Maintenance crews in factories and workshops move oily water, coolant and light oils out of pits, tanks and drums. Electric pumps are unwelcome there: the floor is wet, the pits run dry, and valves get shut while the pump is on. They need an air-operated double diaphragm pump that stands on the floor, primes itself, stalls safely against a shut line and starts again unaided. It replaces pumps on existing pipework, so its connections are fixed. Fitters renew its wearing parts beside the line, with hand tools.

It is a middle-priced product, at 3,000 a year. The maker is a foundry and machine shop that also moulds plastics, but only in walls up to about 5 mm. It cuts internal pipe threads parallel, not tapered.

| Need | Target or limit |
|---|---|
| Air supply | 7 bar; relief valve at 7.5 bar |
| Flow of water, open outlet, 7 bar | at least 500 L/min |
| Solids passed | 6 mm |
| Dry suction lift | 3 m |
| Liquid supply from a raised tank | up to 0.5 bar |
| Shut outlet | holds without limit, restarts unaided |
| Liquid temperature | 5 to 50 °C |
| Liquid ports, facing front on the centre line | Rp 2 (ISO 7-1), centres 51 and 635 mm above floor, ±2 |
| Air inlet, facing front | G 1/2 (ISO 228-1), centre 473 mm above floor, ±2 |
| Floor bolts | four M12 on 257 mm (across) x 229 mm (front to rear) |
| Room | 460 wide x 380 deep x 750 mm high |
| Mass | 30 kg at most (two-person lift) |
| Exhaust silencer | changed with the pump bolted down |
| Renewing both diaphragms | within one hour |

# The design

**What the brief asks of the pump**

The relief valve opens at 7.5 bar. I size for 8.6 bar (0.86 MPa), about 15% above it. Three cases matter:
- Stall: the outlet is shut and full pressure stands on both sides of one diaphragm.
- Fast running: the shaft reaches its end stops at every stroke.
- Fault: the air valve hangs while the pump is dry, so no liquid backs the diaphragm.

**Pumping 500 L/min without hurrying**

1. *Diaphragm size.* The diaphragm works between a 160 mm plate and a lip of 131 mm radius. Its effective area is π/3 x (131² + 131 x 80 + 80²) = 35,600 mm². Over 58 mm of stroke that sweeps about 2 L, so 500 L/min takes some 250 strokes a minute. A 100 mm plate in a 100 mm lip radius would sweep 1.06 L and need 470, with as many more reversals for rubber and air valve. A much larger diaphragm does not fit: the clamp's lugs already reach 172 mm from the shaft, and the room ends at 190.

2. *Layout.* Two diaphragms face outward on one horizontal 25 mm stainless shaft. The air parts lie between them. Liquid chambers stand outside, joined by a manifold below, which carries the feet, and one above.

3. *Diaphragm.* It is nitrile with a 0.8 mm nylon ply. When dry, the ply bridges 51 mm; as a half circle it carries 0.86 x 25.5 = 22 N/mm. The cloth must be specified to bear this. The outer bead is squeezed from 8.4 to 7 mm (17%), the centre bead from 6 to 4.8 mm (20%). The plates close metal on metal, so their thread's preload does not rest on rubber.

**Balls that pass 6 mm solids**

4. Each check valve is a 57 mm solid nitrile ball on a nitrile seat. At 120 g the ball sinks in water and shuts by its weight. Four cast ribs guide it and stop it after 13 mm. The ribs' sloped ends centre it there, so the gap at the seat is 8 mm all round.

**Joints a fitter can open**

5. *Diaphragm joint.* Pressure inside the bead parts the rims with π x 138.5² x 0.86 = 52 kN. A bolted flange would need about a dozen M8 screws a side, 24 in all. Two V-section clamp halves need two M10 bolts a side. With 15° rims, each bolt holds 52 x tan 15°/π = 4.4 kN before friction helps; 27 Nm gives about 13 kN.

6. *Valve joints.* Four smaller joints use pressed clamps on 20° flanges, with two M8 bolts each. The seat's rim is also the joint's seal.

**Air chambers and the block between them**

7. *Air chamber.* A moulded one would be lighter. Its floor acts as a clamped disc of 84 mm radius; at 5 mm thick it would see 0.75 x 0.86 x 84²/5² = 182 MPa, well beyond glass-filled polypropylene. In cast aluminium, 9 mm thick at that edge, it sees 56 MPa against a yield of about 100. The middle is 15 mm thick, and a 10 mm rib round the hub stiffens it where the bumper lands. The six bolt seats, 5 mm thick, lie outside that sum and need their own.

8. *Centre block.* It is full of air passages, so I mould it in glass-filled polypropylene with thin cored walls. Six steel tie sleeves run through it. In the dry fault, 35,600 x 0.86 = 31 kN presses the chambers together; each sleeve takes 5.1 kN, which adds about 56 MPa beside its thread to the 120 MPa from the bolt's preload. Being 77.2 mm long against the block's 74, they also set both gaskets to 1.6 mm.

**Reversing at any speed, and after a stall**

9. *Air valve.* A valve pushed straight across by the diaphragm plates could stop midway at a crawl and leave the pump dead. Here the plate pushes only a 10 mm pilot shaft. That sends signal air to a 26 mm spool, which carries a diverter 10 mm across a ground steel insert. The pilot opens about 6 mm before the bumper would land.

10. *Exhaust.* Passing all the exhaust through the main valve would chill its small passages. Each chamber instead has its own exhaust piston, which opens into the hollow block. A 23 mm recess lets chamber air press on (23/26)² = 78% of the piston. An 8 mm jet in the feed keeps that pressure up long enough to open it.

11. *Silencer plate.* If the silencer ices up, the plate under the block may see line pressure: 101 x 123 x 0.86 = 10.7 kN. I cast it in aluminium, 11 mm thick with ribs. The block's plastic walls would see the same pressure; their stress must be worked out before release.

**Making 3,000 a year**

- Manifolds and liquid chambers: aluminium A356, gravity die cast round one sand core each, then milled and painted. They need 6 mm general walls, draft and openings that hold the core. The liquid chambers are heat treated to T6 before milling. At the usual proof pressure, 1.5 x 7.5 = 11.25 bar, their rims see 90 x 11.25/8.6 = 118 MPa: as cast they would yield at about 100, after T6 at about 180.
- Air chambers, outer plates, silencer plate: gravity die cast and machined. Sections are sized to need no heat treatment, bar the air chambers' open points.
- Large clamp halves: investment cast 42CrMo4, hardened. Small halves: pressed C45 strip, hardened. Both are zinc plated.
- Block, valve body, end caps: moulded glass-filled polypropylene; bores and threads that matter are cut afterwards.
- Retainers, spacers, exhaust sleeves, diverter, clips: moulded acetal. Exhaust pistons: moulded urethane.
- Shafts and spool: turned; the two shafts are ground. Tie sleeves: sawn from hexagon bar, tapped and plated.
- Inner plates: pressed S355. Valve insert: laser cut, hardened and ground. Staples: bent wire.
- Diaphragms and seats: compression moulded. Gaskets and bumpers: die cut sheet.
- Bought: balls, O-rings, U-cups, inserts, fasteners, elbow and silencer.

**Assembly, from the block outward**

1. Press the inserts into the block and slide in the tie sleeves.
2. Fit the left exhaust valve, shaft ring, gasket and air chamber. The shaft retainer centres the chamber; only then tighten it.
3. Load pilot rings and spacers against that chamber, then build the right side.
4. Fit the pilot shaft with its nuts, the air valve, and the silencer with its plate and elbow.
5. Pass the main shaft through; add bumpers, plates and diaphragms.
6. Add the liquid chambers and close the large clamps.
7. Lay seats and balls on the inlet manifold, lower the body and clamp it.
8. Add the upper seats, balls and discharge manifold. Test for leaks, priming and stall.

**Check against the brief**

| Target | Verdict |
|---|---|
| 7.5 bar | To be tested. Sized at 8.6 bar; of the casting sections worked out, the liquid chamber's rim is the most stressed outside the dry fault, at up to an estimated 90 MPa against a yield of about 180 after T6 |
| 500 L/min | To be tested |
| 6 mm solids | Met with the ball on its stop: 8 mm all round. At low flow it lifts less; 6 mm is then to be tested |
| 3 m dry lift | To be tested |
| 0.5 bar supply | To be tested; the inner plate sets an estimated limit of 0.7 bar |
| Stall and restart | To be tested |
| 5 to 50 °C | To be tested |
| Oily water, coolant, light oils | Nitrile suits them; aluminium is to be soak-tested in the coolants used |
| Ports | Met: Rp 2 at 51 and 635 mm; G 1/2 at 473 mm; ±2 mm allowed |
| Floor bolts | Met: 13 mm slots on 257 x 229 mm |
| Room | Met: 413 x 344 x 677 mm, within 460 x 380 x 750 mm |
| Mass | Met: 27.1 kg calculated, of 30 kg allowed |
| Silencer change | Met: 14 mm to the floor; unscrewing 13 mm of thread lowers it 9 mm |
| Diaphragms in an hour | To be tested |
| Middle price | Not costed |

**Trade-offs and open points**

- Delivery per stroke varies, from an estimated 1.6 L at a crawl to 2.0 L at high flow. This is no metering pump.
- At high flow the bumpers land with an estimated 11 kN. Their life is not shown and needs an endurance test.
- Still open: in the dry fault the hub rib's edge may yield, so the air chambers need a thicker rib or T6. In that fault the shaft's 13 mm necks see 30,600/133 = 230 MPa, about the yield of annealed 303, so a stronger bar must be specified. The stresses in the air chambers' bolt seats and the block's walls are still to be worked out.
- There is little strength to spare above 8.6 bar. No pump is released until its liquid chambers have held 11.25 bar, since small voids may form in their rims.
- The T6 treatment adds to the liquid chambers' cost.
- The valve body's plastic creeps and relaxes its gasket, so its screws are checked at each service.
- The exhaust piston's opening force is an estimate. Flash must be kept out of its ring groove and the sleeve's.

design.py (build123d, millimetres) builds the pieces and their assembly, and ends with product, the parts list, where each made piece names the folder of its shop programs. Its other words: bodies: what moves as one, the first standing still; joins: how the copies of a body hold; joints: a tree, each at 0 in the pose drawn; stops: copies that meet at the end of a range; followers: pushed along until they touch; order: each copy with the way it comes from, and how far; show: about six seconds of the product at work; pushed: stays until it is moved on; slings: cloth or cord fast to two bodies; yearly: how many are made in a year; spec: the ratings, loads, sizes and flows of such a product. Part 1 of 2:

FILE: design.py
"""Air-operated double diaphragm pump, 2 in, with clamped aluminium castings round a moulded centre block and air valve."""
from functools import cache
from math import cos, hypot, radians, sin, sqrt, tan

from build123d import *


# Main places
AXIS_Z, LEG_X, DIAPHRAGM_X = 333, 143, 92
INLET_Z, OUTLET_Z, LOWER_JOINT_Z, UPPER_JOINT_Z = 51, 635, 117, 518
STROKE, BALL_LIFT, PILOT_TRAVEL, SPOOL_TRAVEL, PISTON_TRAVEL = 58, 13, 18, 10, 6.5  # the stroke is from bumper to bumper, and the pilot opens before its end
DRAFT, WALL, CAST_WALL = 0.55, 3.3, 6
GASKET, GASKET_GAP = 2, 1.6  # 65 Shore A sheet, and as squeezed
# The ports are BSP and parallel by their standards: Rp (ISO 7-1) seals on a taper R nipple, G (ISO 228) on its face, with no wedge in the plastic
RP_2, RP_3_4, G_1_2 = (59.61, 25.4 / 11), (26.44, 25.4 / 14), (20.96, 25.4 / 14)  # diameter, pitch

# Manifolds
PIPE_R, TOP_BEND, BOTTOM_BEND = 32.5, 33.5, 42
PORT_Y, PORT_R, PORT_DEPTH, PORT_CORE = 64, 42, 34, 52
PORT_BORE, PORT_THREAD = 56.8, 27
BULB_R, BULB_STRAIGHT, BULB_HEIGHT, BULB_NECK = 48, 44, 80, 83
FOOT_X, FOOT_LENGTH, FOOT_MIDDLE, FOOT_END = 128.5, 254, (59, 14.5), (52, 10)  # width and height
SLOT_Y, SLOT, GUSSET, GUSSET_Y = 114.5, 13, 16, 92

# Check valves and their clamped joints
FLANGE_R, FLANGE_RIM, FLANGE_TAPER, COLLAR_R, COLLAR = 54, 4.2, 20, 47.5, 20.5
BALL_R, CAGE_R, CAGE_RIB, MOUTH_R = 28.5, 30, 6, 41
SEAT_BORE_R, SEAT_R, SEAT_RIM_R, SEAT_HEIGHT, SEAT_RIM, SEAT_SQUEEZE = 22, 39, 45.5, 13, 4, 0.8
SEAT_CONE, SEAT_ANGLE, RECESS_R, POCKET_R = 5, 35, 47, 39.2
SEAT_TOP_R = SEAT_BORE_R + SEAT_CONE * tan(radians(SEAT_ANGLE))
BALL_Z = SEAT_SQUEEZE + (BALL_R / sin(radians(SEAT_ANGLE)) - SEAT_TOP_R / tan(radians(SEAT_ANGLE))) - 0.1
BAND, BAND_WIDTH, BAND_LIP_R, BAND_CROWN_R = 2, 26.5, 49.3, 55.7
EAR_X, EAR_Y, EAR_END, EAR_DEPTH, EAR_HOLE = 7, 72, 82, 10, 8.8

# Liquid chamber, diaphragm and large clamp
DOME_R, DOME_X, BOSS_R, BOSS_X, NECK_R = 145, 46, 32, 206.5, 47
RIM_R, RIM, RIM_TAPER, LIP_R, GROOVE_R, GROOVE_DEPTH = 146, 7, 15, 131, (135, 142), 3.5
WEB, PLY, PINCH, BEAD, CENTRE_BEAD = 4.5, 0.8, 3.6, (5.2, 8.4), 6
FOLD_ANGLE, FOLD_CROWN, FOLD_FOOT = 50, 22, 8  # the convolution's flanks and radii
LIP_ROUND, GROOVE_ROUND = 4, 0.8  # the diaphragm rolls over the lips' radius
CLAMP_R, CLAMP_WIDTH, CLAMP_GAP, LUG_Y, LUG_R, LUG_HEIGHT = (138, 153), 28.5, 9, 163, 9, 18
PLATE_R, INNER_PLATE, PLATE_HOLE, SPIGOT_D, PLATE_THREAD, PLATE_DRILL = 80, 4, 17, 28, 30, 36
OUTER_PLATE, PLATE_HUB, PLATE_HEX = (7, 21), 27, (27, 45)  # thick enough, as cast, to bear a stalled stroke: at its rim, near its hub and at it; flats and height
SPIGOT = 4.8  # the gap between the plates: they close metal on metal, and squeeze only the centre bead
SHAFT_D, STUD_D, STUD, LAND_D, LAND = 25, 16, 34, 16.8, 3.6
RELIEF, RELIEF_D, RELIEF_ROUND = 5, 13, 1.5
BUMPER, BUMPER_D, BUMPER_BORE = 3, 38, 24.8  # 90 Shore A
SHOULDER_X = DIAPHRAGM_X - SPIGOT / 2 - INNER_PLATE
STOP_X = SHOULDER_X - BUMPER - STROKE / 2

# Centre block
BLOCK_X, BARREL_R, LOBE_R, TOWER_X, TOWER_Z, TOWER_CONE_R = 37, 90, 18, 54, 120, 112
TOP_Y, BOTTOM_Y = 49.5, 65
BOLTS = [(BARREL_R * cos(radians(a)), BARREL_R * sin(radians(a))) for a in range(30, 360, 60)]
TIE_FLATS, TIE_PLAY, TIE_WALL, TIE_THREAD, TIE_DRILL = 14, 0.2, 2.7, (10, 1.5, 21), (8.5, 26)  # steel sleeves take the chambers' bolts and set the gaskets' gap
NUT_HOLE, NUT_LENGTH, NUT_BOSS, SCREW_HOLE, WASHER = 7, 12, 13, 6.5, (6.4, 12, 1.6)  # brass inserts and washers for the M6 screws
TUBE_Y, TUBE_Z, PILOT_BORE, PILOT_PORT, TUBE_HOLE = 28, 52, 14.3, 5, 11
TUBES = [(TUBE_Y, TUBE_Z), (-TUBE_Y, TUBE_Z)]  # the pilot bore, and the feed to the air chambers
FEED_JET, JET_X = 8, 14.3  # when its drive air is vented, this throttle keeps the chamber's pressure up, which opens the exhaust piston
WEB_X, WEB_Z, PLENUM_WEB = 26.4, 112, 2.8  # webs tie the plenum's flat walls together against the exhaust, which passes under their edges
SEAL_BORE, SEAL_X, SLEEVE_BORE, SLEEVE_TUBE_X, EXHAUST_PORT = 29.3, 27, 32.3, 27, 21
PILOT_MOUTH = 15.3  # a lead-in for the rings
VALVE_SCREWS = [(38, -41.5), (-38, -41.5), (26, 41.5), (-26, 41.5)]
PLATE_SCREWS = [(x, y) for y in (44, -44) for x in (45, -45)]
# Air cells in the top of the block, right half, in plan
PARTITION = [(1.7, -14, 2), (1.7, -35, 2)]  # short, since the pressure on it reverses at each stroke
DRIVE_CELL = [*PARTITION, (12.4, -35), (16.3, -31), (16.3, 13.5), (6.5, 13.5), (6.5, -14)]
CHANNEL_X, CHANNEL_Y = 41, (8, 13)  # the signal air reaches the spool's end by a narrow channel, since it lifts the valve
SIGNAL_CELL = [(8.2, 17.8), (20.5, 17.8), (20.5, CHANNEL_Y[0]), (CHANNEL_X, CHANNEL_Y[0]), (CHANNEL_X, CHANNEL_Y[1]), (27, CHANNEL_Y[1]), (27, 20), (18, 29), (18, 35), (8.2, 35)]
EXHAUST_CELL = [(-3, -11), (3, -11), (3, 13.5), (-3, 13.5)]
SUPPLY_CELL = [(-5, 17.8), (5, 17.8), (5, 35), (-5, 35)]
BLIND_CELLS = [[(-5, -46.5), (51, -46.5), (51, CHANNEL_Y[1]), (CHANNEL_X + WALL, CHANNEL_Y[1]), (CHANNEL_X + WALL, CHANNEL_Y[0] - WALL), (20.5, CHANNEL_Y[0] - WALL),
                (20.5, -32.7), (14.1, -39.2), (-5, -39.2)],
               [(30.3, 16.3), (51, 16.3), (51, 46.5), (-5, 46.5), (-5, 38.3), (21.3, 38.3), (21.3, 30.3), (30.3, 21.3)]]

# Air chamber, cast in aluminium: polypropylene in the walls that the shop can mould would not bear 8.6 bar
CHAMBER_X, CHAMBER_FLOOR, DISH_WALL, DISH_R, DISH_X = BLOCK_X + GASKET_GAP, 5, 9, 180, 199
POCKETS, POCKET_RIB, POCKET_BLEND, OUTER_POCKET, INNER_POCKET = 24, 5, 1.6, (110, 131.5), (92.5, 101.5)
DISH_SLOPE = 33.5
FLOOR_X = CHAMBER_X + CHAMBER_FLOOR
RETAINER_FLANGE, RETAINER_R, RETAINER_PCD, RETAINER_D, RETAINER_BORE = 5.2, 28.5, 46, 29.15, 25.25  # the retainer centres the chamber on the block
FLOOR_SLOPE, FLOOR_RIM = (64, 77), 9  # the floor is full height inside these radii, and this thick outside them, to bear a stalled stroke as cast
HUB_RIB, HUB_RIB_R, HUB_BLEND = 10, (29, 32), 3  # a rib round the hub, on the gasket side, bears the bumper's landing: height, radii at crest and root, and blend
HUB_BORE, HUB_RIB_X = 35, CHAMBER_X - HUB_RIB  # the rib's bore holds an O-ring 31 x 2 on the end of the block's hub
SPOT_FACE, SCREW_SEAT, SCREW_PILOT, SCREW_DEPTH = 20, 2, 3.1, 8
RETAINER_X = STOP_X - RETAINER_FLANGE  # the bumper lands on its flange, which is sunk in the chamber's floor
RETAINER_START = SEAL_X + 3.4  # leaves a groove for the O-ring 25 x 2.5
RETAINER_SCREWS = [tuple(at.position)[:2] for at in PolarLocations(RETAINER_PCD / 2, 4, 45)]
AIR_PORTS = [([(0, 0)], SEAL_BORE), ([(0, TUBE_Z)], EXHAUST_PORT), (TUBES, TUBE_HOLE), (BOLTS, 11)]
GASKET_HOLES = 2 * (HUB_RIB_R[1] + HUB_BLEND), 27, TUBE_HOLE, 16.5  # at the same places; the hub rib passes through, and the exhaust piston and the tie sleeves reach the metal

# Pilot and exhaust valves
PILOT_D, PILOT_RELIEF, SPACER_PITCH, PILOT_GROOVE, SPACER_D, SPACER_BORE = 10, 7.5, 14, 2.9, 14.1, 10.9
RELIEF_X, RELIEF_FLAT, RELIEF_SLOPE = SPACER_PITCH, 4, 2  # each relief bridges one ring: its middle, half its floor, and run over rise of its ramps
RELIEF_END = RELIEF_FLAT + RELIEF_SLOPE * (PILOT_D - PILOT_RELIEF) / 2
PILOT_SPARE = 1.5  # the bumper lands this much before the pilot's nut; chamber air pushes the pilot the rest
PILOT_X, PILOT_NUT_X = STOP_X + BUMPER + PILOT_TRAVEL / 2 - PILOT_SPARE, FLOOR_X + PILOT_TRAVEL / 2
SLEEVE_D, SLEEVE_X, SLEEVE_RING_X, WINDOW_X, WINDOW = 31.8, 14.5, 21.5, (29.5, 35), 21
PISTON_LENGTH, PISTON_RING, PISTON_HOLLOW = 16, 3.2, (15, 11.5)  # 95 Shore A urethane; it shuts on the air chamber's turned face
NOSE_D, NOSE_RECESS = 25, (23, 1)  # the recess lets the chamber's air press on most of the piston's area
SLEEVE_STOP = CHAMBER_X - PISTON_LENGTH - PISTON_TRAVEL

# Air valve
VALVE_Z, VALVE_X, VALVE_HEIGHT, SPOOL_Z = AXIS_Z + TOWER_Z + GASKET_GAP, 53.5, 26.5, 18.5
VALVE_BORE, SPOOL_D, RING_ROOT, RING_GROOVE = 26, 25.8, 22.6, 2.7  # for O-rings 22 x 2
EASED_BORE, EASED_X, RAMP = 26.9, 47.4, 1.4  # the rings pass the staple holes and the sleeve's windows untouched, and enter on a ramp
CUP_ROOT, CUP, CUP_GROOVE = 20, 4, 4.6  # for U-cups 20 x 26 x 4
NECK_D, WAIST_D, WAIST_X = 9, 17, 22  # the neck carries the diverter; supply air passes round the waist
CAP_X, CAP_RING_X, STAR_X, CUP_X, SIGNAL_PORT = 41, 44, 50.2, 28, (38.5, 10.2)
STAPLE_X, STAPLE_Y, STAPLE_Z, WIRE, STAPLE_BEND = 49, 11.5, (8.2, 34.2), 2, 3
STAPLE_HOLE, STAPLE_SLOT, STAPLE_HOLES = 2.5, 3, [(x, y) for x in (STAPLE_X, -STAPLE_X) for y in (STAPLE_Y, -STAPLE_Y)]
POST_X, POST_Y, POST_Z, CLIP_ARM, CLIP_TOP, BARB_Z, BARB = 45, 15, 36.6, 2.2, 3.5, (27.3, 29.8), 0.6
INSERT_X, INSERT_Y, INSERT_KEY, INSERT, PORT_SLOT = 18.2, (-36.9, 15.5), 5, 4.7, (6, 22)  # two cut corners let it in one way round only
DIVERTER, DIVERTER_POCKET = (24, 28.5, 8.8), (16, 22, 5.8)
AIR_THREAD, AIR_CORE, BLIND_BOSS = 14, 19, (-25, -27)
VALVE_WALL, VALVE_RIM, VALVE_RIB, RIB_BLEND = 4.2, 3.2, 4, 12  # barrel and floor; outer wall; ribs and their blend into the barrel
REAR_RIBS, REAR_RIB_Z = (-39, -26, -13, 0, 13, 26, 39), (34, 23)  # they carry the lift of the air from the barrel's crown to the rear screws
VALVE_PAD = 10  # the body stands on a pad at each screw and on the front part of its rim, which set the gasket's gap

# Muffler plate and muffler. The plate is cast in aluminium, to bear the line's pressure behind an iced muffler
MUFFLER_PLATE, SIDE_SKIRT, SPOUT, SPOUT_R, SPOUT_CORE, SPOUT_THREAD = 11, 18, 26, 17, 24.2, 17
NOTCHES, NOTCH_FLOOR, NOTCH_DEPTH = [(-38, -22), (-14, 0), (8, 23), (33, 45)], 4.5, 5
SKIRT_WALL, PLATE_RIBS, PLATE_RIB, PLATE_RIB_R, PLATE_BLEND = 3.5, 12, 4.5, 46, 1.5
PLATE_SEAT, PLATE_SPOT, PLATE_SCREW_HOLE = 9.5, 12.4, 6.6
PLATE_PAD = 10  # the plate stands on a pad of the block round each insert, which sets the gasket's gap
MUFFLER_PLATE_Z, ELBOW_Z, ELBOW_TOP, ELBOW_HUB, ELBOW_R = AXIS_Z - TOWER_Z - GASKET_GAP, 166, 32, 30, 19.5
MUFFLER_END = 182  # leaves 14 mm to the floor, so that it unscrews on a mounted pump

CUT, KEEP = Mode.SUBTRACT, Mode.INTERSECT
BASE = (Align.CENTER, Align.CENTER, Align.MIN)


def outline(points):
    """A flat face through (u, v) corners; a third number rounds that corner."""
    area = sum(a[0] * b[1] - a[1] * b[0] for a, b in zip(points, points[1:] + points[:1]))
    face = Face(Wire.make_polygon([p[:2] for p in points[::1 if area > 0 else -1]]))
    for u, v, radius in (p for p in points if len(p) > 2):
        face = face.fillet_2d(radius, [face.vertices().sort_by_distance((u, v, 0))[0]])
    return face


def rect(u0, u1, v0, v1):
    return [(u0, v0), (u1, v0), (u1, v1), (u0, v1)]


def turned(points, plane=Plane.XY, mode=Mode.ADD):
    """Revolves (radius, height) corners about the plane's normal."""
    return revolve(plane.location * (Plane.XZ * outline(points)), Axis(plane.origin, plane.z_dir), mode=mode)


def prism(points, plane, start, end, taper=0, mode=Mode.ADD):
    """Extrudes corners drawn on a plane from one offset to another; it narrows by the taper."""
    base = plane.offset(start) if end > start else plane.offset(start).reverse()
    solid = Solid.extrude(plane.offset(start).location * outline(points), plane.z_dir * (end - start))
    return add(solid.draft(solid.faces().filter_by(base, reverse=True), base, taper) if taper else solid, mode=mode)


def peg(places, d, plane, start, end, taper=0, mode=Mode.ADD):
    """Round bosses or holes at one or more places on a plane, of diameter d at their start."""
    tip = d / 2 - abs(end - start) * tan(radians(taper))
    one = Solid.revolve(Plane.XZ * outline([(0, start), (d / 2, start), (tip, end), (0, end)]), 360, Axis.Z)
    add([plane.location * Pos(*at) * one for at in (places if isinstance(places, list) else [places])], mode=mode)


def hexagon(flats, start, end, mode=Mode.ADD):
    with BuildSketch(Plane.XY.offset(start)) as sketch:
        RegularPolygon(flats / 2, 6, major_radius=False)
    extrude(sketch.sketch, end - start, mode=mode)


def hex_pegs(places, flats, plane, start, end, taper=0, mode=Mode.ADD):
    """Hexagonal bosses or holes, with a corner up."""
    for u, v in places:
        prism([(u + at.position.X, v + at.position.Y) for at in PolarLocations(flats / sqrt(3), 6, 30)], plane, start, end, taper, mode)


def blended(one, other, radius):
    """Two bodies as one, with a fillet where they meet."""
    both = one + other
    return both.fillet(radius, new_edges(one, other, combined=both))


def body(feature, *sizes):
    """A feature on its own, to be blended into another."""
    with BuildPart(mode=Mode.PRIVATE) as part:
        feature(*sizes)
    return part.part


def flange_z(r):
    return FLANGE_RIM + (FLANGE_R - r) * tan(radians(FLANGE_TAPER))


def rim_x(r):
    return RIM + (RIM_R - r) * tan(radians(RIM_TAPER))


def leg(z):
    return Plane.XY.shift_origin((LEG_X, 0, 0)).offset(z)


def flange(z, neck_r):
    """The tapered flange above a clamped joint."""
    turned([(0, 0), (FLANGE_R, 0), (FLANGE_R, FLANGE_RIM, 1), (neck_r, flange_z(neck_r), 2), (neck_r, 12), (0, 12)], leg(z))


def collar(z):
    """The flange and seat housing below a clamped joint."""
    turned([(0, 0), (FLANGE_R, 0), (FLANGE_R, -FLANGE_RIM, 1), (COLLAR_R, -flange_z(COLLAR_R), 1.5), (COLLAR_R, -COLLAR, 2), (0, -COLLAR - 4)], leg(z))


def seat_pocket(z):
    for r, depth in (RECESS_R, SEAT_RIM - SEAT_SQUEEZE), (POCKET_R, SEAT_HEIGHT - SEAT_SQUEEZE):
        peg((0, 0), 2 * r, leg(z), 0, -depth, mode=CUT)


def ball_cage(z):
    """Takes four ribs out of a core: they guide the ball and stop its lift."""
    stop = BALL_Z + BALL_LIFT + BALL_R * sqrt(2)
    rib = [(50, 3), (CAGE_R + 4, 3), (CAGE_R, 9), (CAGE_R, stop - CAGE_R), (16, stop - 16, 2), (16, stop - 9, 2), (50, stop + 20)]
    for angle in range(0, 360, 90):
        prism(rib, Plane(leg(z).location * Rot(90, angle, 0)), -CAGE_RIB / 2, CAGE_RIB / 2, mode=CUT)


def pipe_run(z, bend, r, end_z):
    """The right half of a manifold's pipe, turning to the height end_z."""
    way = 1 if end_z > z else -1
    with BuildLine(Plane.XZ) as path:
        Line((0, z), (LEG_X - bend, z))
        JernArc((LEG_X - bend, z), (1, 0), bend, 90 * way)
        Line((LEG_X, z + way * bend), (LEG_X, end_z))
    with BuildSketch(Plane.YZ) as section, Locations((0, z)):
        Circle(r)
    sweep(section.sketch, path.line)


def port_plane(z):
    return Plane.XZ.shift_origin((0, 0, z))


def port_boss(z):
    turned([(0, -24), (PORT_R - 22, -24), (PORT_R, -4, 8), (PORT_R - 1.5, PORT_Y - 1.5), (PORT_R - 3, PORT_Y), (0, PORT_Y)], port_plane(z))


def port_core(z):
    turned([(0, -17), (15, -17), (PORT_R - 9, 0, 8), (PORT_R - 9, PORT_Y - PORT_DEPTH - 8, 5), (PORT_CORE / 2, PORT_Y - PORT_DEPTH + 5, 5),
            (PORT_CORE / 2, PORT_Y), (0, PORT_Y)], port_plane(z))


def port_bore(z):
    """The Rp 2 port."""
    for d, depth in (PORT_BORE, PORT_DEPTH), (RP_2[0], PORT_THREAD):
        peg((0, 0), d, port_plane(z), PORT_Y, PORT_Y - depth, mode=CUT)


def bulb(r, neck_r):
    """The ball housing of the discharge manifold, outside or inside."""
    with BuildSketch(Plane.XZ) as side:
        with BuildLine():
            Polyline((neck_r, BULB_HEIGHT), (neck_r, BULB_NECK), (0, BULB_NECK), (0, 0), (r, 0), (r, BULB_STRAIGHT))
            TangentArc((r, BULB_STRAIGHT), (neck_r, BULB_HEIGHT), tangent=(0, 1))
        make_face()
        fillet(side.vertices().sort_by_distance((neck_r, BULB_HEIGHT, 0))[0], 5)
    revolve(Pos(LEG_X, 0, UPPER_JOINT_Z) * side.sketch, Axis((LEG_X, 0, 0), (0, 0, 1)))


@cache
def discharge_body():
    with BuildPart() as pipe:
        pipe_run(OUTLET_Z, TOP_BEND, PIPE_R, UPPER_JOINT_Z + BULB_NECK)
        bulb(BULB_R, PIPE_R)
        flange(UPPER_JOINT_Z, BULB_R)
        mirror(about=Plane.YZ)
    return blended(pipe.part, body(port_boss, OUTLET_Z), 4)


@cache
def discharge_core():
    with BuildPart() as core:
        bulb(MOUTH_R, PIPE_R - CAST_WALL)
        ball_cage(UPPER_JOINT_Z)
        pipe_run(OUTLET_Z, TOP_BEND, PIPE_R - CAST_WALL, UPPER_JOINT_Z + BULB_NECK)
        mirror(about=Plane.YZ)
        port_core(OUTLET_Z)
    return core.part


def make_discharge_manifold():
    with BuildPart() as manifold:
        add(discharge_body())
        add(discharge_core(), mode=CUT)
        port_bore(OUTLET_Z)
    return manifold.part


def foot():
    """One foot with its gusset; both thin toward the slots, which is their draft."""
    (middle, high), (end, low) = FOOT_MIDDLE, FOOT_END
    with BuildPart() as plate:
        loft([Plane.XZ.offset(y) * outline(rect(FOOT_X - w / 2, FOOT_X + w / 2, 0, h)) for y, w, h in ((0, middle, high), (FOOT_LENGTH / 2, end, low))])
        fillet([e for e in plate.edges() if e.center().Z > 1 and e.center().Y < -1], 1.5)
        root, flare = SLOT / 2 - SLOT_Y, 20 * tan(radians(2))
        half = [(SLOT / 2 - 0.2, root, SLOT / 2 - 0.1), (SLOT / 2 + flare, -SLOT_Y - 20)]
        prism([(FOOT_X + way * u, *rest) for way in (1, -1) for u, *rest in half[::way]], Plane.XY, 0, 20, mode=CUT)
    with BuildPart() as gusset:
        prism([(0, 5), (GUSSET_Y + 8, 5), (PIPE_R - 12, INLET_Z + 6), (0, INLET_Z + 6)], Plane.YZ.rotated((0, 0, 180)), -FOOT_X - GUSSET, GUSSET - FOOT_X)
        prism(rect(FOOT_X - GUSSET / 2 - 1, FOOT_X + GUSSET / 2 + 1, -20, 90), Plane.XZ, 0, GUSSET_Y + 10, taper=1.2, mode=KEEP)
        fillet(gusset.edges().filter_by(lambda e: e.length > 60 and e.center().Z > 10), 3)
    half = blended(plate.part, gusset.part, 4)
    return half + mirror(half, Plane.XZ, mode=Mode.PRIVATE)


@cache
def inlet_body():
    pipe = body(pipe_run, INLET_Z, BOTTOM_BEND, PIPE_R, LOWER_JOINT_Z - 10)
    half = blended(blended(pipe, foot(), 2), body(collar, LOWER_JOINT_Z), 3)
    for x, heights in (FOOT_X - FOOT_MIDDLE[0] / 2 + 2, (10, 28)), (LEG_X - COLLAR_R + 2.3, (78, LOWER_JOINT_Z - COLLAR + 2)):  # webs that tie the bend to the foot and to the collar
        half += body(prism, [(x, -8, 7.9), (x + 24, -8), (x + 24, 8), (x, 8, 7.9)], Plane.XY, *heights)
    return blended(half + mirror(half, Plane.YZ, mode=Mode.PRIVATE), body(port_boss, INLET_Z), 5)

@cache
def inlet_core():
    with BuildPart() as core:
        pipe_run(INLET_Z, BOTTOM_BEND, PIPE_R - CAST_WALL, LOWER_JOINT_Z)
        mirror(about=Plane.YZ)
        port_core(INLET_Z)
    return core.part

def make_inlet_manifold():
    with BuildPart() as manifold:
        add(inlet_body())
        add(inlet_core(), mode=CUT)
        seat_pocket(LOWER_JOINT_Z)
        split(bisect_by=Plane.YZ)
        mirror(about=Plane.YZ)
        port_bore(INLET_Z)
    return manifold.part


ON_AXIS = Plane.YZ.shift_origin((0, 0, AXIS_Z))


def dome(inset):
    with BuildPart() as part:
        with BuildSketch(Plane.XZ), Locations((DOME_X, AXIS_Z)):
            Circle(DOME_R - inset)
            with Locations((DIAPHRAGM_X - DOME_X, 0)):
                Rectangle(DOME_R, DOME_R, align=Align.MIN, mode=KEEP)
        revolve(axis=Axis((0, 0, AXIS_Z), (1, 0, 0)))
    return part.part


def parted(points, reach, taper, mode=Mode.ADD):
    """Extrudes corners both ways from the castings' parting plane, with draft."""
    half = prism(points, Plane.XZ, 0, reach, taper, Mode.PRIVATE)
    add(half + mirror(half, Plane.XZ, mode=Mode.PRIVATE), mode=mode)


def lower_neck(inset):
    """Bevelled outside where it runs into the dome, and relieved inside for the large clamp's lugs."""
    inner, outer, flat = LEG_X - NECK_R - 2 + inset, LEG_X + NECK_R + 2 - inset, LEG_X - PIPE_R + inset
    with BuildPart() as part:
        peg((0, 0), 2 * (NECK_R - inset), leg(0), LOWER_JOINT_Z, AXIS_Z - 45)
        parted([(inner, 100), (outer, 100), (outer, 204), (outer - 24, 300), (flat, 300), (flat, 178 - inset / 3, 6), (inner, 153 - inset / 3)], 50, 1.5, KEEP)
    return part.part


@cache
def liquid_chamber_body():
    neck = blended(body(peg, (0, 0), 2 * PIPE_R, leg(0), AXIS_Z + 30, UPPER_JOINT_Z - 10), body(collar, UPPER_JOINT_Z), 4)
    with BuildPart() as chamber:
        add(blended(dome(0), neck, 5))
        add(lower_neck(0))
        turned([(0, 170), (BOSS_R, 170), (BOSS_R, BOSS_X - 1.5, 1), (0, BOSS_X)], ON_AXIS)
        turned([(120, 0), (RIM_R, 0), (RIM_R, RIM, 1), (136.5, rim_x(136.5), 3), (120, 35)], ON_AXIS.offset(DIAPHRAGM_X))  # a band blends the rim into the dome
        flange(LOWER_JOINT_Z, NECK_R)
        x, z = LEG_X - COLLAR_R, UPPER_JOINT_Z - COLLAR
        parted([(x - 1, z + 13), (x + 11.3, z - 3), (x - 1, z - 3)], 40, -1.5, CUT)  # lets the large clamp's lugs turn past
    return chamber.part


@cache
def liquid_chamber_core():
    with BuildPart() as core:
        add(lower_neck(CAST_WALL))
        ball_cage(LOWER_JOINT_Z)
        add(dome(CAST_WALL))
        peg((0, 0), 2 * (PIPE_R - CAST_WALL), leg(0), AXIS_Z + 30, UPPER_JOINT_Z)
        turned([(0, 170), (BOSS_R - CAST_WALL + 1, 170), (BOSS_R - CAST_WALL, BOSS_X - 8, 4), (0, BOSS_X - 7)], ON_AXIS)
    return core.part


def bead_groove(plane):
    """The groove for the diaphragm's bead, and the rounded lip that pinches its web."""
    inner, outer = GROOVE_R
    turned([(120, 0), (outer, 0), (outer, GROOVE_DEPTH, GROOVE_ROUND), (inner, GROOVE_DEPTH, GROOVE_ROUND), (inner, PINCH / 2), (120, PINCH / 2)], plane, CUT)
    fillet(edges().filter_by(GeomType.CIRCLE).sort_by_distance(plane.from_local_coords((LIP_R - 1, 0, PINCH / 2)))[0], LIP_ROUND)


def make_liquid_chamber():
    with BuildPart() as chamber:
        add(liquid_chamber_body())
        add(liquid_chamber_core(), mode=CUT)
        bead_groove(ON_AXIS.offset(DIAPHRAGM_X))
        seat_pocket(UPPER_JOINT_Z)
    return chamber.part


def make_valve_seat():
    top, bottom, rim = SEAT_SQUEEZE, SEAT_SQUEEZE - SEAT_HEIGHT, SEAT_SQUEEZE - SEAT_RIM
    with BuildPart() as seat:
        turned([(SEAT_BORE_R, bottom, 2), (SEAT_R, bottom, 1), (SEAT_R, rim), (SEAT_RIM_R, rim), (SEAT_RIM_R, top), (SEAT_TOP_R, top), (SEAT_BORE_R, top - SEAT_CONE)])
    return seat.part


def band_section(t, edge=BAND_WIDTH / 2):
    """One face of the small clamp's band, t out from the inner one."""
    slope = tan(radians(FLANGE_TAPER))
    z = lambda r: flange_z(r) + t * hypot(1, slope)
    lip, crown = BAND_LIP_R + t, BAND_CROWN_R + t
    half = [(crown, z(crown), 2 + t), (lip, z(lip), 2 + BAND - t), (lip, edge), (0, edge)]
    return half + [(p[0], -p[1], *p[2:]) for p in reversed(half)]


def ear_section(t, top=EAR_X + EAR_DEPTH):
    side, radius = BAND_WIDTH / 2 - t, 2 * BAND - t
    return [(EAR_X + t, -side, radius), (top, -side), (top, side), (EAR_X + t, side, radius)]


def make_small_clamp():
    with BuildPart() as clamp:
        prism(ear_section(0), Plane.XZ, -EAR_END, EAR_END)
        prism(ear_section(BAND), Plane.XZ, -EAR_END, EAR_END, mode=CUT)
        turned(band_section(BAND))
        prism(ear_section(0, 70), Plane.XZ, -EAR_END, EAR_END, mode=KEEP)
        turned(band_section(0), mode=CUT)
        for way in 1, -1:
            y, top = way * EAR_END, EAR_X + EAR_DEPTH
            prism([(top - 5, y), (top, y), (top, y - way * 5)], Plane.XY, -20, 20, mode=CUT)
            with Locations((EAR_X, way * EAR_Y)):
                Box(3 * BAND, EAR_HOLE, EAR_HOLE, mode=CUT)
    return clamp.part


def make_large_clamp():
    (inside, outside), side, root = CLAMP_R, CLAMP_WIDTH / 2, RIM_R + 1.5
    half = [(outside, 5.5, 10), (outside - 9.5, side, 6), (inside, side, 1), (inside, rim_x(inside), 0.5), (root, rim_x(root), 1)]
    band = body(turned, half + [(r, -x, f) for r, x, f in reversed(half)], Plane.YZ)
    for way in 1, -1:
        web = [(-5, -CLAMP_GAP, 2), (5, -CLAMP_GAP, 2), (5, CLAMP_GAP + LUG_HEIGHT - 1, 2), (-5, CLAMP_GAP + LUG_HEIGHT - 1, 2)]
        band = blended(band, body(prism, web, Plane.XZ, way * (root + 0.5), way * (LUG_Y - 6)), 2)
    with BuildPart() as clamp:
        add(band)
        split(bisect_by=Plane.XY.offset(CLAMP_GAP))
        for way in 1, -1:
            turned([(0, 0), (LUG_R, 0), (LUG_R, LUG_HEIGHT, 1), (0, LUG_HEIGHT)], Plane((0, way * LUG_Y, CLAMP_GAP)))
            peg((0, way * LUG_Y), 11, Plane.XY, CLAMP_GAP, CLAMP_GAP + LUG_HEIGHT, mode=CUT)
    return clamp.part


def web(thickness, start, end):
    """A layer round the diaphragm's middle face, between two radii. It is drawn at mid-stroke, and the convolution bulges toward the liquid."""
    (inner, outer), angle = (PLATE_R + 1, LIP_R - 3), radians(FOLD_ANGLE)
    faces = [[(start, t), (inner - t * tan(angle / 2), t, FOLD_FOOT - t), ((inner + outer) / 2, (outer - inner) / 2 * tan(angle) + t / cos(angle), FOLD_CROWN + t),
              (outer + t * tan(angle / 2), t, FOLD_FOOT - t), (end, t)] for t in (thickness / 2, -thickness / 2)]
    return outline(faces[0] + faces[1][::-1])


HOLE_R, BEAD_R = SPIGOT_D / 2 + 0.5, sum(GROOVE_R) / 2


def make_diaphragm_ply():
    """Nylon cloth, which carries the pressure"""
    with BuildPart() as ply:
        revolve(Plane.XZ * web(PLY, HOLE_R, BEAD_R), Axis.Z)
    return ply.part


@cache
def diaphragm_form():
    with BuildPart() as diaphragm:
        with BuildSketch(Plane.XZ):
            add(web(WEB, HOLE_R + CENTRE_BEAD / 2, BEAD_R))
            with Locations((BEAD_R, 0)):
                RectangleRounded(*BEAD, 2)
            with Locations((HOLE_R + CENTRE_BEAD / 2, 0)):
                RectangleRounded(CENTRE_BEAD, CENTRE_BEAD, 2.5)
        revolve(axis=Axis.Z)
    return diaphragm.part


def make_diaphragm():
    with BuildPart() as diaphragm:
        add(diaphragm_form())
        add(make_diaphragm_ply(), mode=CUT)
    return diaphragm.part


def make_bumper():
    return washer(BUMPER_BORE, BUMPER_D, BUMPER)


def inner_plate_face(t):
    """One face of the inner plate, t from the diaphragm; the rim flares away from the rubber."""
    return [(PLATE_R - 9 - t * tan(radians(15)), -t, 12 - t), (PLATE_R, -9 * tan(radians(30)) - t / cos(radians(30)))]


def make_inner_plate():
    with BuildPart() as plate:
        turned([(PLATE_HOLE / 2, 0), *inner_plate_face(0), *inner_plate_face(INNER_PLATE)[::-1], (PLATE_HOLE / 2, -INNER_PLATE)])
    return plate.part


@cache
def outer_plate_casting():
    with BuildPart() as plate:
        turned([(0, 0), (PLATE_R - 4, 0), (PLATE_R, 3, 2), (PLATE_R - 0.5, OUTER_PLATE[0], 2), (34, OUTER_PLATE[1], 10), (20, PLATE_HUB, 4), (0, PLATE_HUB)])
        hex_pegs([(0, 0)], PLATE_HEX[0], Plane.XY, PLATE_HUB, PLATE_HEX[1], taper=1.1)
    return plate.part


def make_outer_plate():
    with BuildPart() as plate:
        add(outer_plate_casting())
        peg((0, 0), SPIGOT_D, Plane.XY, 0, -SPIGOT)  # bottoms on the inner plate
        turned([(0, -SPIGOT), (STUD_D / 2, -SPIGOT), (STUD_D / 2, PLATE_THREAD), (7, PLATE_THREAD), (7, PLATE_DRILL), (0, PLATE_DRILL + 7 * tan(radians(20)))], mode=CUT)  # M16
    return plate.part


def both_ends(half):
    """A turned outline from its half above z = 0, which is listed from the end inward."""
    return half + [(r, -z, *rounded) for r, z, *rounded in reversed(half)]


SHAFT_END = SHOULDER_X + STUD
THREAD_X = SHOULDER_X + LAND + RELIEF
SHAFT_HALF = [(0, SHAFT_END), (STUD_D / 2 - 1.5, SHAFT_END), (STUD_D / 2, SHAFT_END - 1.5), (STUD_D / 2, THREAD_X),
              (RELIEF_D / 2, THREAD_X - (STUD_D - RELIEF_D) / 2, RELIEF_ROUND), (RELIEF_D / 2, THREAD_X - RELIEF, RELIEF_ROUND),
              (LAND_D / 2, THREAD_X - RELIEF), (LAND_D / 2, SHOULDER_X), (SHAFT_D / 2 - 0.8, SHOULDER_X), (SHAFT_D / 2, SHOULDER_X - 2.5)]
PILOT_HALF = [(0, PILOT_X), (3, PILOT_X), (4, PILOT_X - 1), (4, PILOT_NUT_X + 2.5), (3.1, PILOT_NUT_X + 2.5), (3.1, PILOT_NUT_X), (PILOT_D / 2 - 0.5, PILOT_NUT_X),
              (PILOT_D / 2, PILOT_NUT_X - 1.5), (PILOT_D / 2, RELIEF_X + RELIEF_END), (PILOT_RELIEF / 2, RELIEF_X + RELIEF_FLAT),
              (PILOT_RELIEF / 2, RELIEF_X - RELIEF_FLAT), (PILOT_D / 2, RELIEF_X - RELIEF_END)]


def ring_groove(r, z, root=RING_ROOT, width=RING_GROOVE):
    return [(r, z + width / 2), (root / 2, z + width / 2), (root / 2, z - width / 2), (r, z - width / 2)]


SPOOL_X, NECK_X = CAP_X - SPOOL_TRAVEL / 2, DIVERTER[0] / 2 + 0.15
SPOOL_HALF = [(0, SPOOL_X), (9.5, SPOOL_X), (10.2, SPOOL_X - 3), (SPOOL_D / 2 - 0.8, SPOOL_X - 3), (SPOOL_D / 2, SPOOL_X - 3.8), *ring_groove(SPOOL_D / 2, CUP_X, CUP_ROOT, CUP_GROOVE),
              (SPOOL_D / 2, WAIST_X), (WAIST_D / 2, WAIST_X), (WAIST_D / 2, NECK_X), (NECK_D / 2, NECK_X)]


def make_main_shaft():
    with BuildPart() as shaft:
        turned(both_ends(SHAFT_HALF))
    return shaft.part


def make_pilot_shaft():
    with BuildPart() as shaft:
        turned(both_ends(PILOT_HALF))
    return shaft.part


def make_spool():
    with BuildPart() as spool:
        turned(both_ends(SPOOL_HALF))
    return spool.part


def make_exhaust_piston():
    with BuildPart() as piston:
        r, nose, (recess, depth) = SPOOL_D / 2, NOSE_D / 2, NOSE_RECESS
        turned([(0, PISTON_LENGTH - depth), (recess / 2 - depth, PISTON_LENGTH - depth), (recess / 2, PISTON_LENGTH), (nose, PISTON_LENGTH, 0.3), (nose, 7.5), (r, 6.9),
                *ring_groove(r, PISTON_RING), (r, 0), (0, 0)])
        peg((0, 0), PISTON_HOLLOW[0], Plane.XY, 0, PISTON_HOLLOW[1], taper=2, mode=CUT)
    return piston.part


def make_tie_sleeve():
    (d, _, length), (drill, depth) = TIE_THREAD, TIE_DRILL
    with BuildPart() as tie:
        hexagon(TIE_FLATS, -CHAMBER_X, CHAMBER_X)
        for end in Plane.XY.offset(CHAMBER_X).reverse(), Plane.XY.offset(-CHAMBER_X):  # M10
            turned([(0, 0), (d / 2, 0), (d / 2, length), (drill / 2, length), (drill / 2, depth), (0, depth + drill / 2 * tan(radians(20)))], end, CUT)
    return tie.part


def make_pilot_spacer():
    end = (SPACER_PITCH - PILOT_GROOVE) / 2
    with BuildPart() as spacer:
        turned(both_ends([(0, end), (SPACER_D / 2, end), (SPACER_D / 2, end - 2), (SPACER_D / 2 - 0.7, end - 3)]))
        peg((0, 0), SPACER_BORE, Plane.XY, -end, end, taper=DRAFT, mode=CUT)
        with BuildSketch(Plane.YZ):
            SlotOverall(7.4, 4, rotation=90)
        extrude(amount=SPACER_D, both=True, mode=CUT)
    return spacer.part


def make_exhaust_sleeve():
    r, bore = SLEEVE_D / 2, VALVE_BORE / 2
    with BuildPart() as sleeve:
        turned([(10, SLEEVE_X), (r - 0.5, SLEEVE_X), (r, SLEEVE_X + 1), (r, SLEEVE_RING_X - 1), (r - 1.05, SLEEVE_RING_X - 1), (r - 1.05, SLEEVE_RING_X + 1), (r, SLEEVE_RING_X + 1),
                (r, BLOCK_X), (EASED_BORE / 2 + 0.1, BLOCK_X), (EASED_BORE / 2, WINDOW_X[0] - 0.3), (bore, WINDOW_X[0] - 0.3 - RAMP), (bore, SLEEVE_STOP), (10, SLEEVE_STOP)])
        prism(rect(-WINDOW / 2, WINDOW / 2, *WINDOW_X), Plane.XZ, -SLEEVE_D, SLEEVE_D, mode=CUT)
        with BuildSketch(Plane.XY.offset(SLEEVE_X)), PolarLocations(13.2, 3, 90):
            Rectangle(3, 6)
        extrude(amount=WALL / 2 - SLEEVE_X, taper=1)
    return sleeve.part


def make_shaft_retainer():
    with BuildPart() as retainer:
        r, bore, start = RETAINER_D / 2, RETAINER_BORE / 2, RETAINER_START
        turned([(bore, start), (r - 0.5, start), (r, start + 1), (r, RETAINER_X), (RETAINER_R, RETAINER_X), (RETAINER_R - 0.1, STOP_X), (bore + 0.5, STOP_X), (bore, STOP_X - 1)])
        peg(RETAINER_SCREWS, 4, Plane.XY, RETAINER_X, STOP_X, mode=CUT)
        peg(RETAINER_SCREWS, 7.2, Plane.XY, RETAINER_X + SCREW_SEAT, STOP_X, taper=-1, mode=CUT)
    return retainer.part


@cache
def block_outline(inset=0, tower_blend=6):
    """The barrel and its six bolt lobes, seen along the shaft. The top and bottom lobes, in the towers, have a blend of their own."""
    barrel, lobe = BARREL_R - inset, LOBE_R - inset
    y, z = BOLTS[0][0] + lobe * sin(radians(3)), BOLTS[0][1] + lobe * cos(radians(3))
    top = z + y * tan(radians(3))
    with BuildSketch(mode=Mode.PRIVATE) as sketch:
        Circle(barrel)
        with Locations(BOLTS):
            Circle(lobe)
        add(outline([(y, z), (0, top), (-y, z), (-y, -z), (0, -top), (y, -z)]))
        corners = sketch.vertices().filter_by(lambda v: abs(hypot(v.X, v.Y) - barrel) < 0.01 and abs(v.Y) > 1).sort_by(lambda v: abs(v.X))
        fillet(corners[:4], tower_blend + inset)
        fillet(corners[4:], 6 + inset)
    return sketch.sketch.face()


def dish_inside(r):
    return DIAPHRAGM_X - PINCH / 2 + (r - LIP_R) * tan(radians(DISH_SLOPE))


def sector(radii, rib, corner=0):
    """One pocket between two radial ribs."""
    half = radians(180 / POCKETS)
    corners = [(r * cos(half), r * sin(half) - rib / 2) for r in radii]
    return [(u, v, corner)[:3 if corner else 2] for u, v in corners + [(u, -v) for u, v in reversed(corners)]]


def skin(r):
    return DISH_X - sqrt(DISH_R**2 - r**2)


def pockets(radii, corner, start, angles):
    """A ring of drafted pockets in the back of the dish, blended into their floors."""
    wall = DISH_WALL / cos(radians(DISH_SLOPE))
    with BuildPart(mode=Mode.PRIVATE) as one:
        prism(sector(radii, POCKET_RIB, corner), Plane.XY, start, DIAPHRAGM_X, 1.5)
        turned([(80, dish_inside(80) - wall), (140, dish_inside(140) - wall), (140, 100), (80, 100)], mode=CUT)
        fillet(one.faces().sort_by(Axis.Z)[-1].edges(), POCKET_BLEND)
    add([Rot(0, 0, angle) * one.part for angle in angles])


@cache
def air_chamber_casting():
    face, hub_r = DIAPHRAGM_X, BARREL_R - 1
    ring = [(k + 0.5) * 360 / POCKETS for k in range(POCKETS)]
    pad = ring[POCKETS // 2 - 1]  # one inner pocket is filled, for a part number
    with BuildPart() as hollows:
        pockets(OUTER_POCKET, 3.5, skin(OUTER_POCKET[0]) - 1, ring)
        pockets(INNER_POCKET, 2.5, CHAMBER_X, [angle for angle in ring if angle != pad])
        peg(BOLTS, 2 * LOBE_R, Plane.XY, CHAMBER_X, 62, taper=-1.2, mode=CUT)
    with BuildPart() as chamber:
        with BuildSketch(Plane.XZ) as side:
            with BuildLine():
                RadiusArc((hub_r, skin(hub_r)), (135, skin(135)), -DISH_R)
                Polyline((135, skin(135)), (135.1, face - rim_x(135.1)), (RIM_R - 0.2, face - rim_x(RIM_R - 0.2)), (RIM_R, face), (0, face), (0, CHAMBER_X),
                         (hub_r - 0.2, CHAMBER_X), (hub_r, skin(hub_r)))
            make_face()
            fillet(side.vertices().sort_by_distance((135.1, face - rim_x(135.1), 0))[0], 2)
        revolve(axis=Axis.Z)
        peg(BOLTS, 2 * LOBE_R - 0.4, Plane.XY, CHAMBER_X, 62, taper=-1.2)
        turned([(0, STOP_X), (FLOOR_SLOPE[0], STOP_X, 10), (FLOOR_SLOPE[1], CHAMBER_X + FLOOR_RIM, 6), (hub_r - 5, CHAMBER_X + FLOOR_RIM, 4), (hub_r - 4.5, dish_inside(hub_r - 4.5), 3),
                (LIP_R + 1, dish_inside(LIP_R + 1)), (LIP_R + 1.2, face), (0, face)], mode=CUT)
        peg(BOLTS, 2 * LOBE_R - 9.5, Plane.XY, FLOOR_X, 78, taper=-1.5, mode=CUT)
        add(hollows.part, mode=CUT)
        crest, root = HUB_RIB_R
        turned([(0, HUB_RIB_X), (crest, HUB_RIB_X), (root, CHAMBER_X, HUB_BLEND), (root + HUB_BLEND, CHAMBER_X), (0, FLOOR_X)])
    return chamber.part

def make_air_chamber():
    with BuildPart() as chamber:
        add(air_chamber_casting())
        bead_groove(Plane.XY.offset(DIAPHRAGM_X).reverse())
        peg((0, 0), 2 * RETAINER_R + 1, Plane.XY, RETAINER_X, STOP_X, mode=CUT)
        peg((0, 0), HUB_BORE, Plane.XY, HUB_RIB_X, CHAMBER_X, mode=CUT)
        peg(RETAINER_SCREWS, SCREW_PILOT, Plane.XY, RETAINER_X, RETAINER_X - SCREW_DEPTH, mode=CUT)
        peg(TUBES, SPOT_FACE, Plane.XY, FLOOR_X, STOP_X, mode=CUT)  # seats for the pilot's nut
        for places, d in AIR_PORTS:
            peg(places, d, Plane.XY, CHAMBER_X, STOP_X, mode=CUT)
    return chamber.part

def make_chamber_gasket():
    with BuildPart() as gasket:
        with BuildSketch():
            add(block_outline(0.3))
            for (places, _), d in zip(AIR_PORTS, GASKET_HOLES):
                with Locations(places):
                    Circle(d / 2, mode=CUT)
        extrude(amount=GASKET)
    return gasket.part


def tower_form(inset):
    """The right half of what the two towers may fill: they stand back from the air chamber's dish and bolt bosses."""
    r = inset / 3
    with BuildPart() as form:
        turned([(0, 0), (0, BLOCK_X - inset), (BARREL_R + 0.5 + r, BLOCK_X - inset), (TOWER_CONE_R + r, TOWER_X - inset), (200, TOWER_X - inset), (200, 0)], Plane.YZ)
        peg(BOLTS[1::3], 2 * (LOBE_R + 0.6 + inset), Plane.YZ, BLOCK_X - inset, TOWER_X + 1, taper=-1.5, mode=CUT)
    return form.part


@cache
def block_hollow():
    with BuildPart() as hollow:
        extrude(block_outline(WALL - 0.2, tower_blend=0), BLOCK_X, taper=DRAFT)  # follows the air chamber's face, so the gasket keeps its land beside the lobes
    return Plane((BLOCK_X, 0, 0), (0, 1, 0), (-1, 0, 0)) * hollow.part


@cache
def tower_cores():
    """Right half of all that is cored from the top and from the bottom: air cells, the wells under them, and the exhaust plenum."""
    with BuildPart() as cores:
        for cell in DRIVE_CELL, SIGNAL_CELL, EXHAUST_CELL, SUPPLY_CELL, *BLIND_CELLS:
            prism(cell, Plane.XY, TOWER_Z, 70, taper=DRAFT)
        prism(rect(-5, TOWER_X - WALL, WALL - BOTTOM_Y, BOTTOM_Y - WALL), Plane.XY, -TOWER_Z, -60, taper=DRAFT)
        half = PLENUM_WEB / 2
        for sides in *((x - half, x + half, -BOTTOM_Y, BOTTOM_Y) for x in (0, WEB_X)), *((-6, TOWER_X, y - half, y + half) for y in (TUBE_Y, -TUBE_Y)):
            prism(rect(*sides), Plane.XY, -WEB_Z, -60, taper=-DRAFT, mode=CUT)
        for way, screws, mouth in (1, VALVE_SCREWS, TOWER_Z), (-1, PLATE_SCREWS, TOWER_Z + GASKET_GAP):
            peg(screws[::2], NUT_BOSS, Plane.XY, way * TOWER_Z, way * 60, taper=-DRAFT, mode=CUT)
            peg(screws[::2], SCREW_HOLE + 0.3, Plane.XY, way * TOWER_Z, way * 70, taper=DRAFT)
            peg(screws[::2], NUT_HOLE, Plane.XY, way * mouth, way * (mouth - NUT_LENGTH - 1))
        add(tower_form(WALL), mode=KEEP)
        extrude(Plane.YZ * block_outline(), TOWER_X, mode=CUT)
    with BuildPart() as wells:
        for x in (-5, 5), (8.2, 18):
            prism(rect(*x, 22.5, 35), Plane.XY, TOWER_Z, TUBE_Z, taper=DRAFT)
        peg((TUBE_Y, TUBE_Z), PILOT_BORE + 2 * WALL - 1, Plane.YZ, -10, BLOCK_X, mode=CUT)
        prism([*PARTITION, *((11.5, y) for _, y, _ in PARTITION[::-1])], Plane.XY, TOWER_Z, TUBE_Z - 8, taper=DRAFT)
        add(body(peg, VALVE_SCREWS[0], SCREW_HOLE + 0.3, Plane.XY, TOWER_Z, 70, DRAFT) & tower_form(0.7 * WALL))  # cores out the foot of the front screw's boss
        with BuildPart(mode=Mode.PRIVATE) as vents:
            prism(rect(-3, 3, -11, 11), Plane.XY, TOWER_Z, BARREL_R + 4, taper=DRAFT)
            for way in 1, -1:
                for y0, y1, z in (19, 25, -75), (32, 42, -70):
                    prism(rect(half + 1, WEB_X - half - 1, way * y0, way * y1), Plane.XY, -TOWER_Z, z, taper=DRAFT)
            add(block_hollow(), mode=CUT)
        add([vents.part, cores.part])
        split(bisect_by=Plane.YZ)
    return wells.part


@cache
def block_half():
    """The right half as moulded."""
    rib, side_y, lobe_z = WALL / 2, 54, BOLTS[0][1]
    with BuildPart() as inside:  # tubes, ribs and the walls of the wells
        hex_pegs(BOLTS, TIE_FLATS + TIE_PLAY + 2 * TIE_WALL, Plane.YZ, 0, BLOCK_X, taper=DRAFT)
        peg(TUBES, PILOT_BORE + 6.2, Plane.YZ, 0, BLOCK_X, taper=DRAFT)
        peg((0, TUBE_Z), SLEEVE_BORE + 6, Plane.YZ, 0, SLEEVE_TUBE_X, taper=DRAFT)
        prism(rect(-rib, rib, -110, 0), Plane.YZ, 0, BLOCK_X, taper=DRAFT)
        prism(rect(-rib, rib, 0, BARREL_R), Plane.YZ, 0, SLEEVE_TUBE_X, taper=DRAFT)
        prism(rect(-side_y, side_y, -rib, rib), Plane.YZ, 0, SLEEVE_TUBE_X, taper=DRAFT)
        for way in 1, -1:
            prism(rect(way * side_y - rib, way * side_y + rib, -90, 90), Plane.YZ, 0, BLOCK_X, taper=DRAFT)
            prism(rect(way * TUBE_Y - rib, way * TUBE_Y + rib, -95, 28), Plane.YZ, 0, BLOCK_X, taper=DRAFT)
            for z in (k * lobe_z / 2 for k in range(-2, 3)):  # these box in the side walls of the exhaust space
                prism(rect(way * side_y, way * 100, z - rib, z + rib), Plane.YZ, 0, BLOCK_X, taper=DRAFT)
        peg((0, 0), GASKET_HOLES[0], Plane.YZ, BLOCK_X, SLEEVE_TUBE_X, taper=DRAFT, mode=CUT)  # room for the air chamber's hub rib
        peg((0, 0), SEAL_BORE + 5.5, Plane.YZ, 0, BLOCK_X, taper=DRAFT)
        prism(rect(-38.6, -11.5, TUBE_Z - 11.2, 110), Plane.YZ, 0, JET_X, taper=DRAFT)
        prism(rect(20, 37.7, TUBE_Z, 100), Plane.YZ, 0, 20.7, taper=DRAFT)
        extrude(Plane.YZ * block_outline(1.5), BLOCK_X, mode=KEEP)
    with BuildPart() as block:
        with BuildSketch(Plane.YZ) as tower:
            Circle(BARREL_R)
            add(outline(rect(-TOP_Y, TOP_Y, 0, TOWER_Z)))
            fillet(tower.vertices().filter_by(lambda v: 0 < v.Y < BARREL_R), 6)
            add(outline(rect(-57, 57, 60, TOWER_Z)), mode=KEEP)
        extrude(amount=TOWER_X)
        prism(rect(0, TOWER_X, -BOTTOM_Y, BOTTOM_Y), Plane.XY, -50, -TOWER_Z)
        peg(PLATE_SCREWS[::2], PLATE_PAD, Plane.XY, -TOWER_Z, -TOWER_Z - GASKET_GAP, taper=DRAFT)
        add(tower_form(0), mode=KEEP)
        extrude(Plane.YZ * block_outline(), BLOCK_X)
        add(block_hollow(), mode=CUT)
        add(inside.part)
        add([tower_cores(), block_bores()], mode=CUT)
    return block.part


@cache
def block_bores():
    with BuildPart() as bores:
        turned([(0, 0), (12.75, 0), (13.05, SEAL_X), (SEAL_BORE / 2, SEAL_X), (SEAL_BORE / 2, BLOCK_X), (0, BLOCK_X)], Plane.YZ)
        peg((0, TUBE_Z), SLEEVE_BORE, Plane.YZ, SLEEVE_TUBE_X, WALL / 2, taper=DRAFT)
        for at, end in zip(TUBES, (0, JET_X)):
            peg(at, PILOT_BORE - 0.3, Plane.YZ, BLOCK_X, end, taper=DRAFT)
        peg(TUBES[1], FEED_JET, Plane.YZ, JET_X, 8, taper=DRAFT)
        for way in 1, -1:  # two ribs key one leg of the exhaust sleeve
            prism(rect(way * 3.25, way * 6, TUBE_Z + 10, TUBE_Z + 20), Plane.YZ, 0, 6.5, taper=1, mode=CUT)
        hex_pegs(BOLTS, TIE_FLATS + TIE_PLAY, Plane.YZ, 0, BLOCK_X, taper=-DRAFT)
    return bores.part


def make_centre_block():
    with BuildPart() as holes:
        peg(TUBES[0], PILOT_BORE, Plane.YZ, 0, BLOCK_X)
        peg([(k * SPACER_PITCH, TUBE_Y) for k in range(3)], PILOT_PORT, Plane.XY, TOWER_Z, TUBE_Z)  # supply, signal, vent
        peg(TUBES[0], PILOT_MOUTH, Plane.YZ, BLOCK_X, BLOCK_X - 1, taper=45)
    with BuildPart() as block:
        add(block_half())
        add(holes.part, mode=CUT)
        mirror(about=Plane.YZ)
    return block.part


def flat_gasket(corners, windows, screws, hole):
    with BuildPart() as gasket:
        with BuildSketch():
            add(outline([(*p, 1.5) for p in corners]))
            for window in windows:
                add(outline([(*p, 0.8)[:3] for p in window]), mode=CUT)
            with Locations(screws):
                Circle(hole / 2, mode=CUT)
        extrude(amount=GASKET)
    return gasket.part


def make_valve_gasket():
    cells = [[(way * x, *rest) for x, *rest in cell] for cell in (DRIVE_CELL, SIGNAL_CELL) for way in (1, -1)]
    inside = VALVE_X - VALVE_RIM - 0.4  # its front part lies within the valve body's rim
    half = [(inside, VALVE_SCREWS[0][1]), (inside, CHANNEL_Y[1]), (VALVE_X, CHANNEL_Y[1]), (VALVE_X, TOP_Y)]
    return flat_gasket(half + [(-x, y) for x, y in reversed(half)], [*cells, EXHAUST_CELL, SUPPLY_CELL], VALVE_SCREWS, VALVE_PAD + 0.4)


def make_muffler_gasket():
    return flat_gasket(rect(-VALVE_X, VALVE_X, 0.5 - BOTTOM_Y, BOTTOM_Y - 0.5), [rect(-36, 36, -56, 56)], PLATE_SCREWS, PLATE_PAD + 0.4)


def arch(r, plane, start, end, mode=Mode.ADD):
    """A barrel at the spool's height, with drafted sides down to the valve's floor."""
    lean = radians(1.5)
    u, v = r * cos(lean), SPOOL_Z + r * sin(lean)
    foot = u + (v - 1) * tan(lean)
    with BuildSketch(plane.offset(start)) as section:
        with BuildLine():
            Polyline((u, v), (foot, 1), (-foot, 1), (-u, v))
            ThreePointArc((-u, v), (0, SPOOL_Z + r), (u, v))
        make_face()
    extrude(section.sketch, end - start, dir=plane.z_dir, mode=mode)


def insert_outline(play=0):
    x, front, rear, key = INSERT_X + play, INSERT_Y[0] - play, INSERT_Y[1] + play, INSERT_KEY + play * (2 - sqrt(2))
    half = [(x - key, front), (x, front + key), (x, rear)]
    return half + [(-u, v) for u, v in reversed(half)]
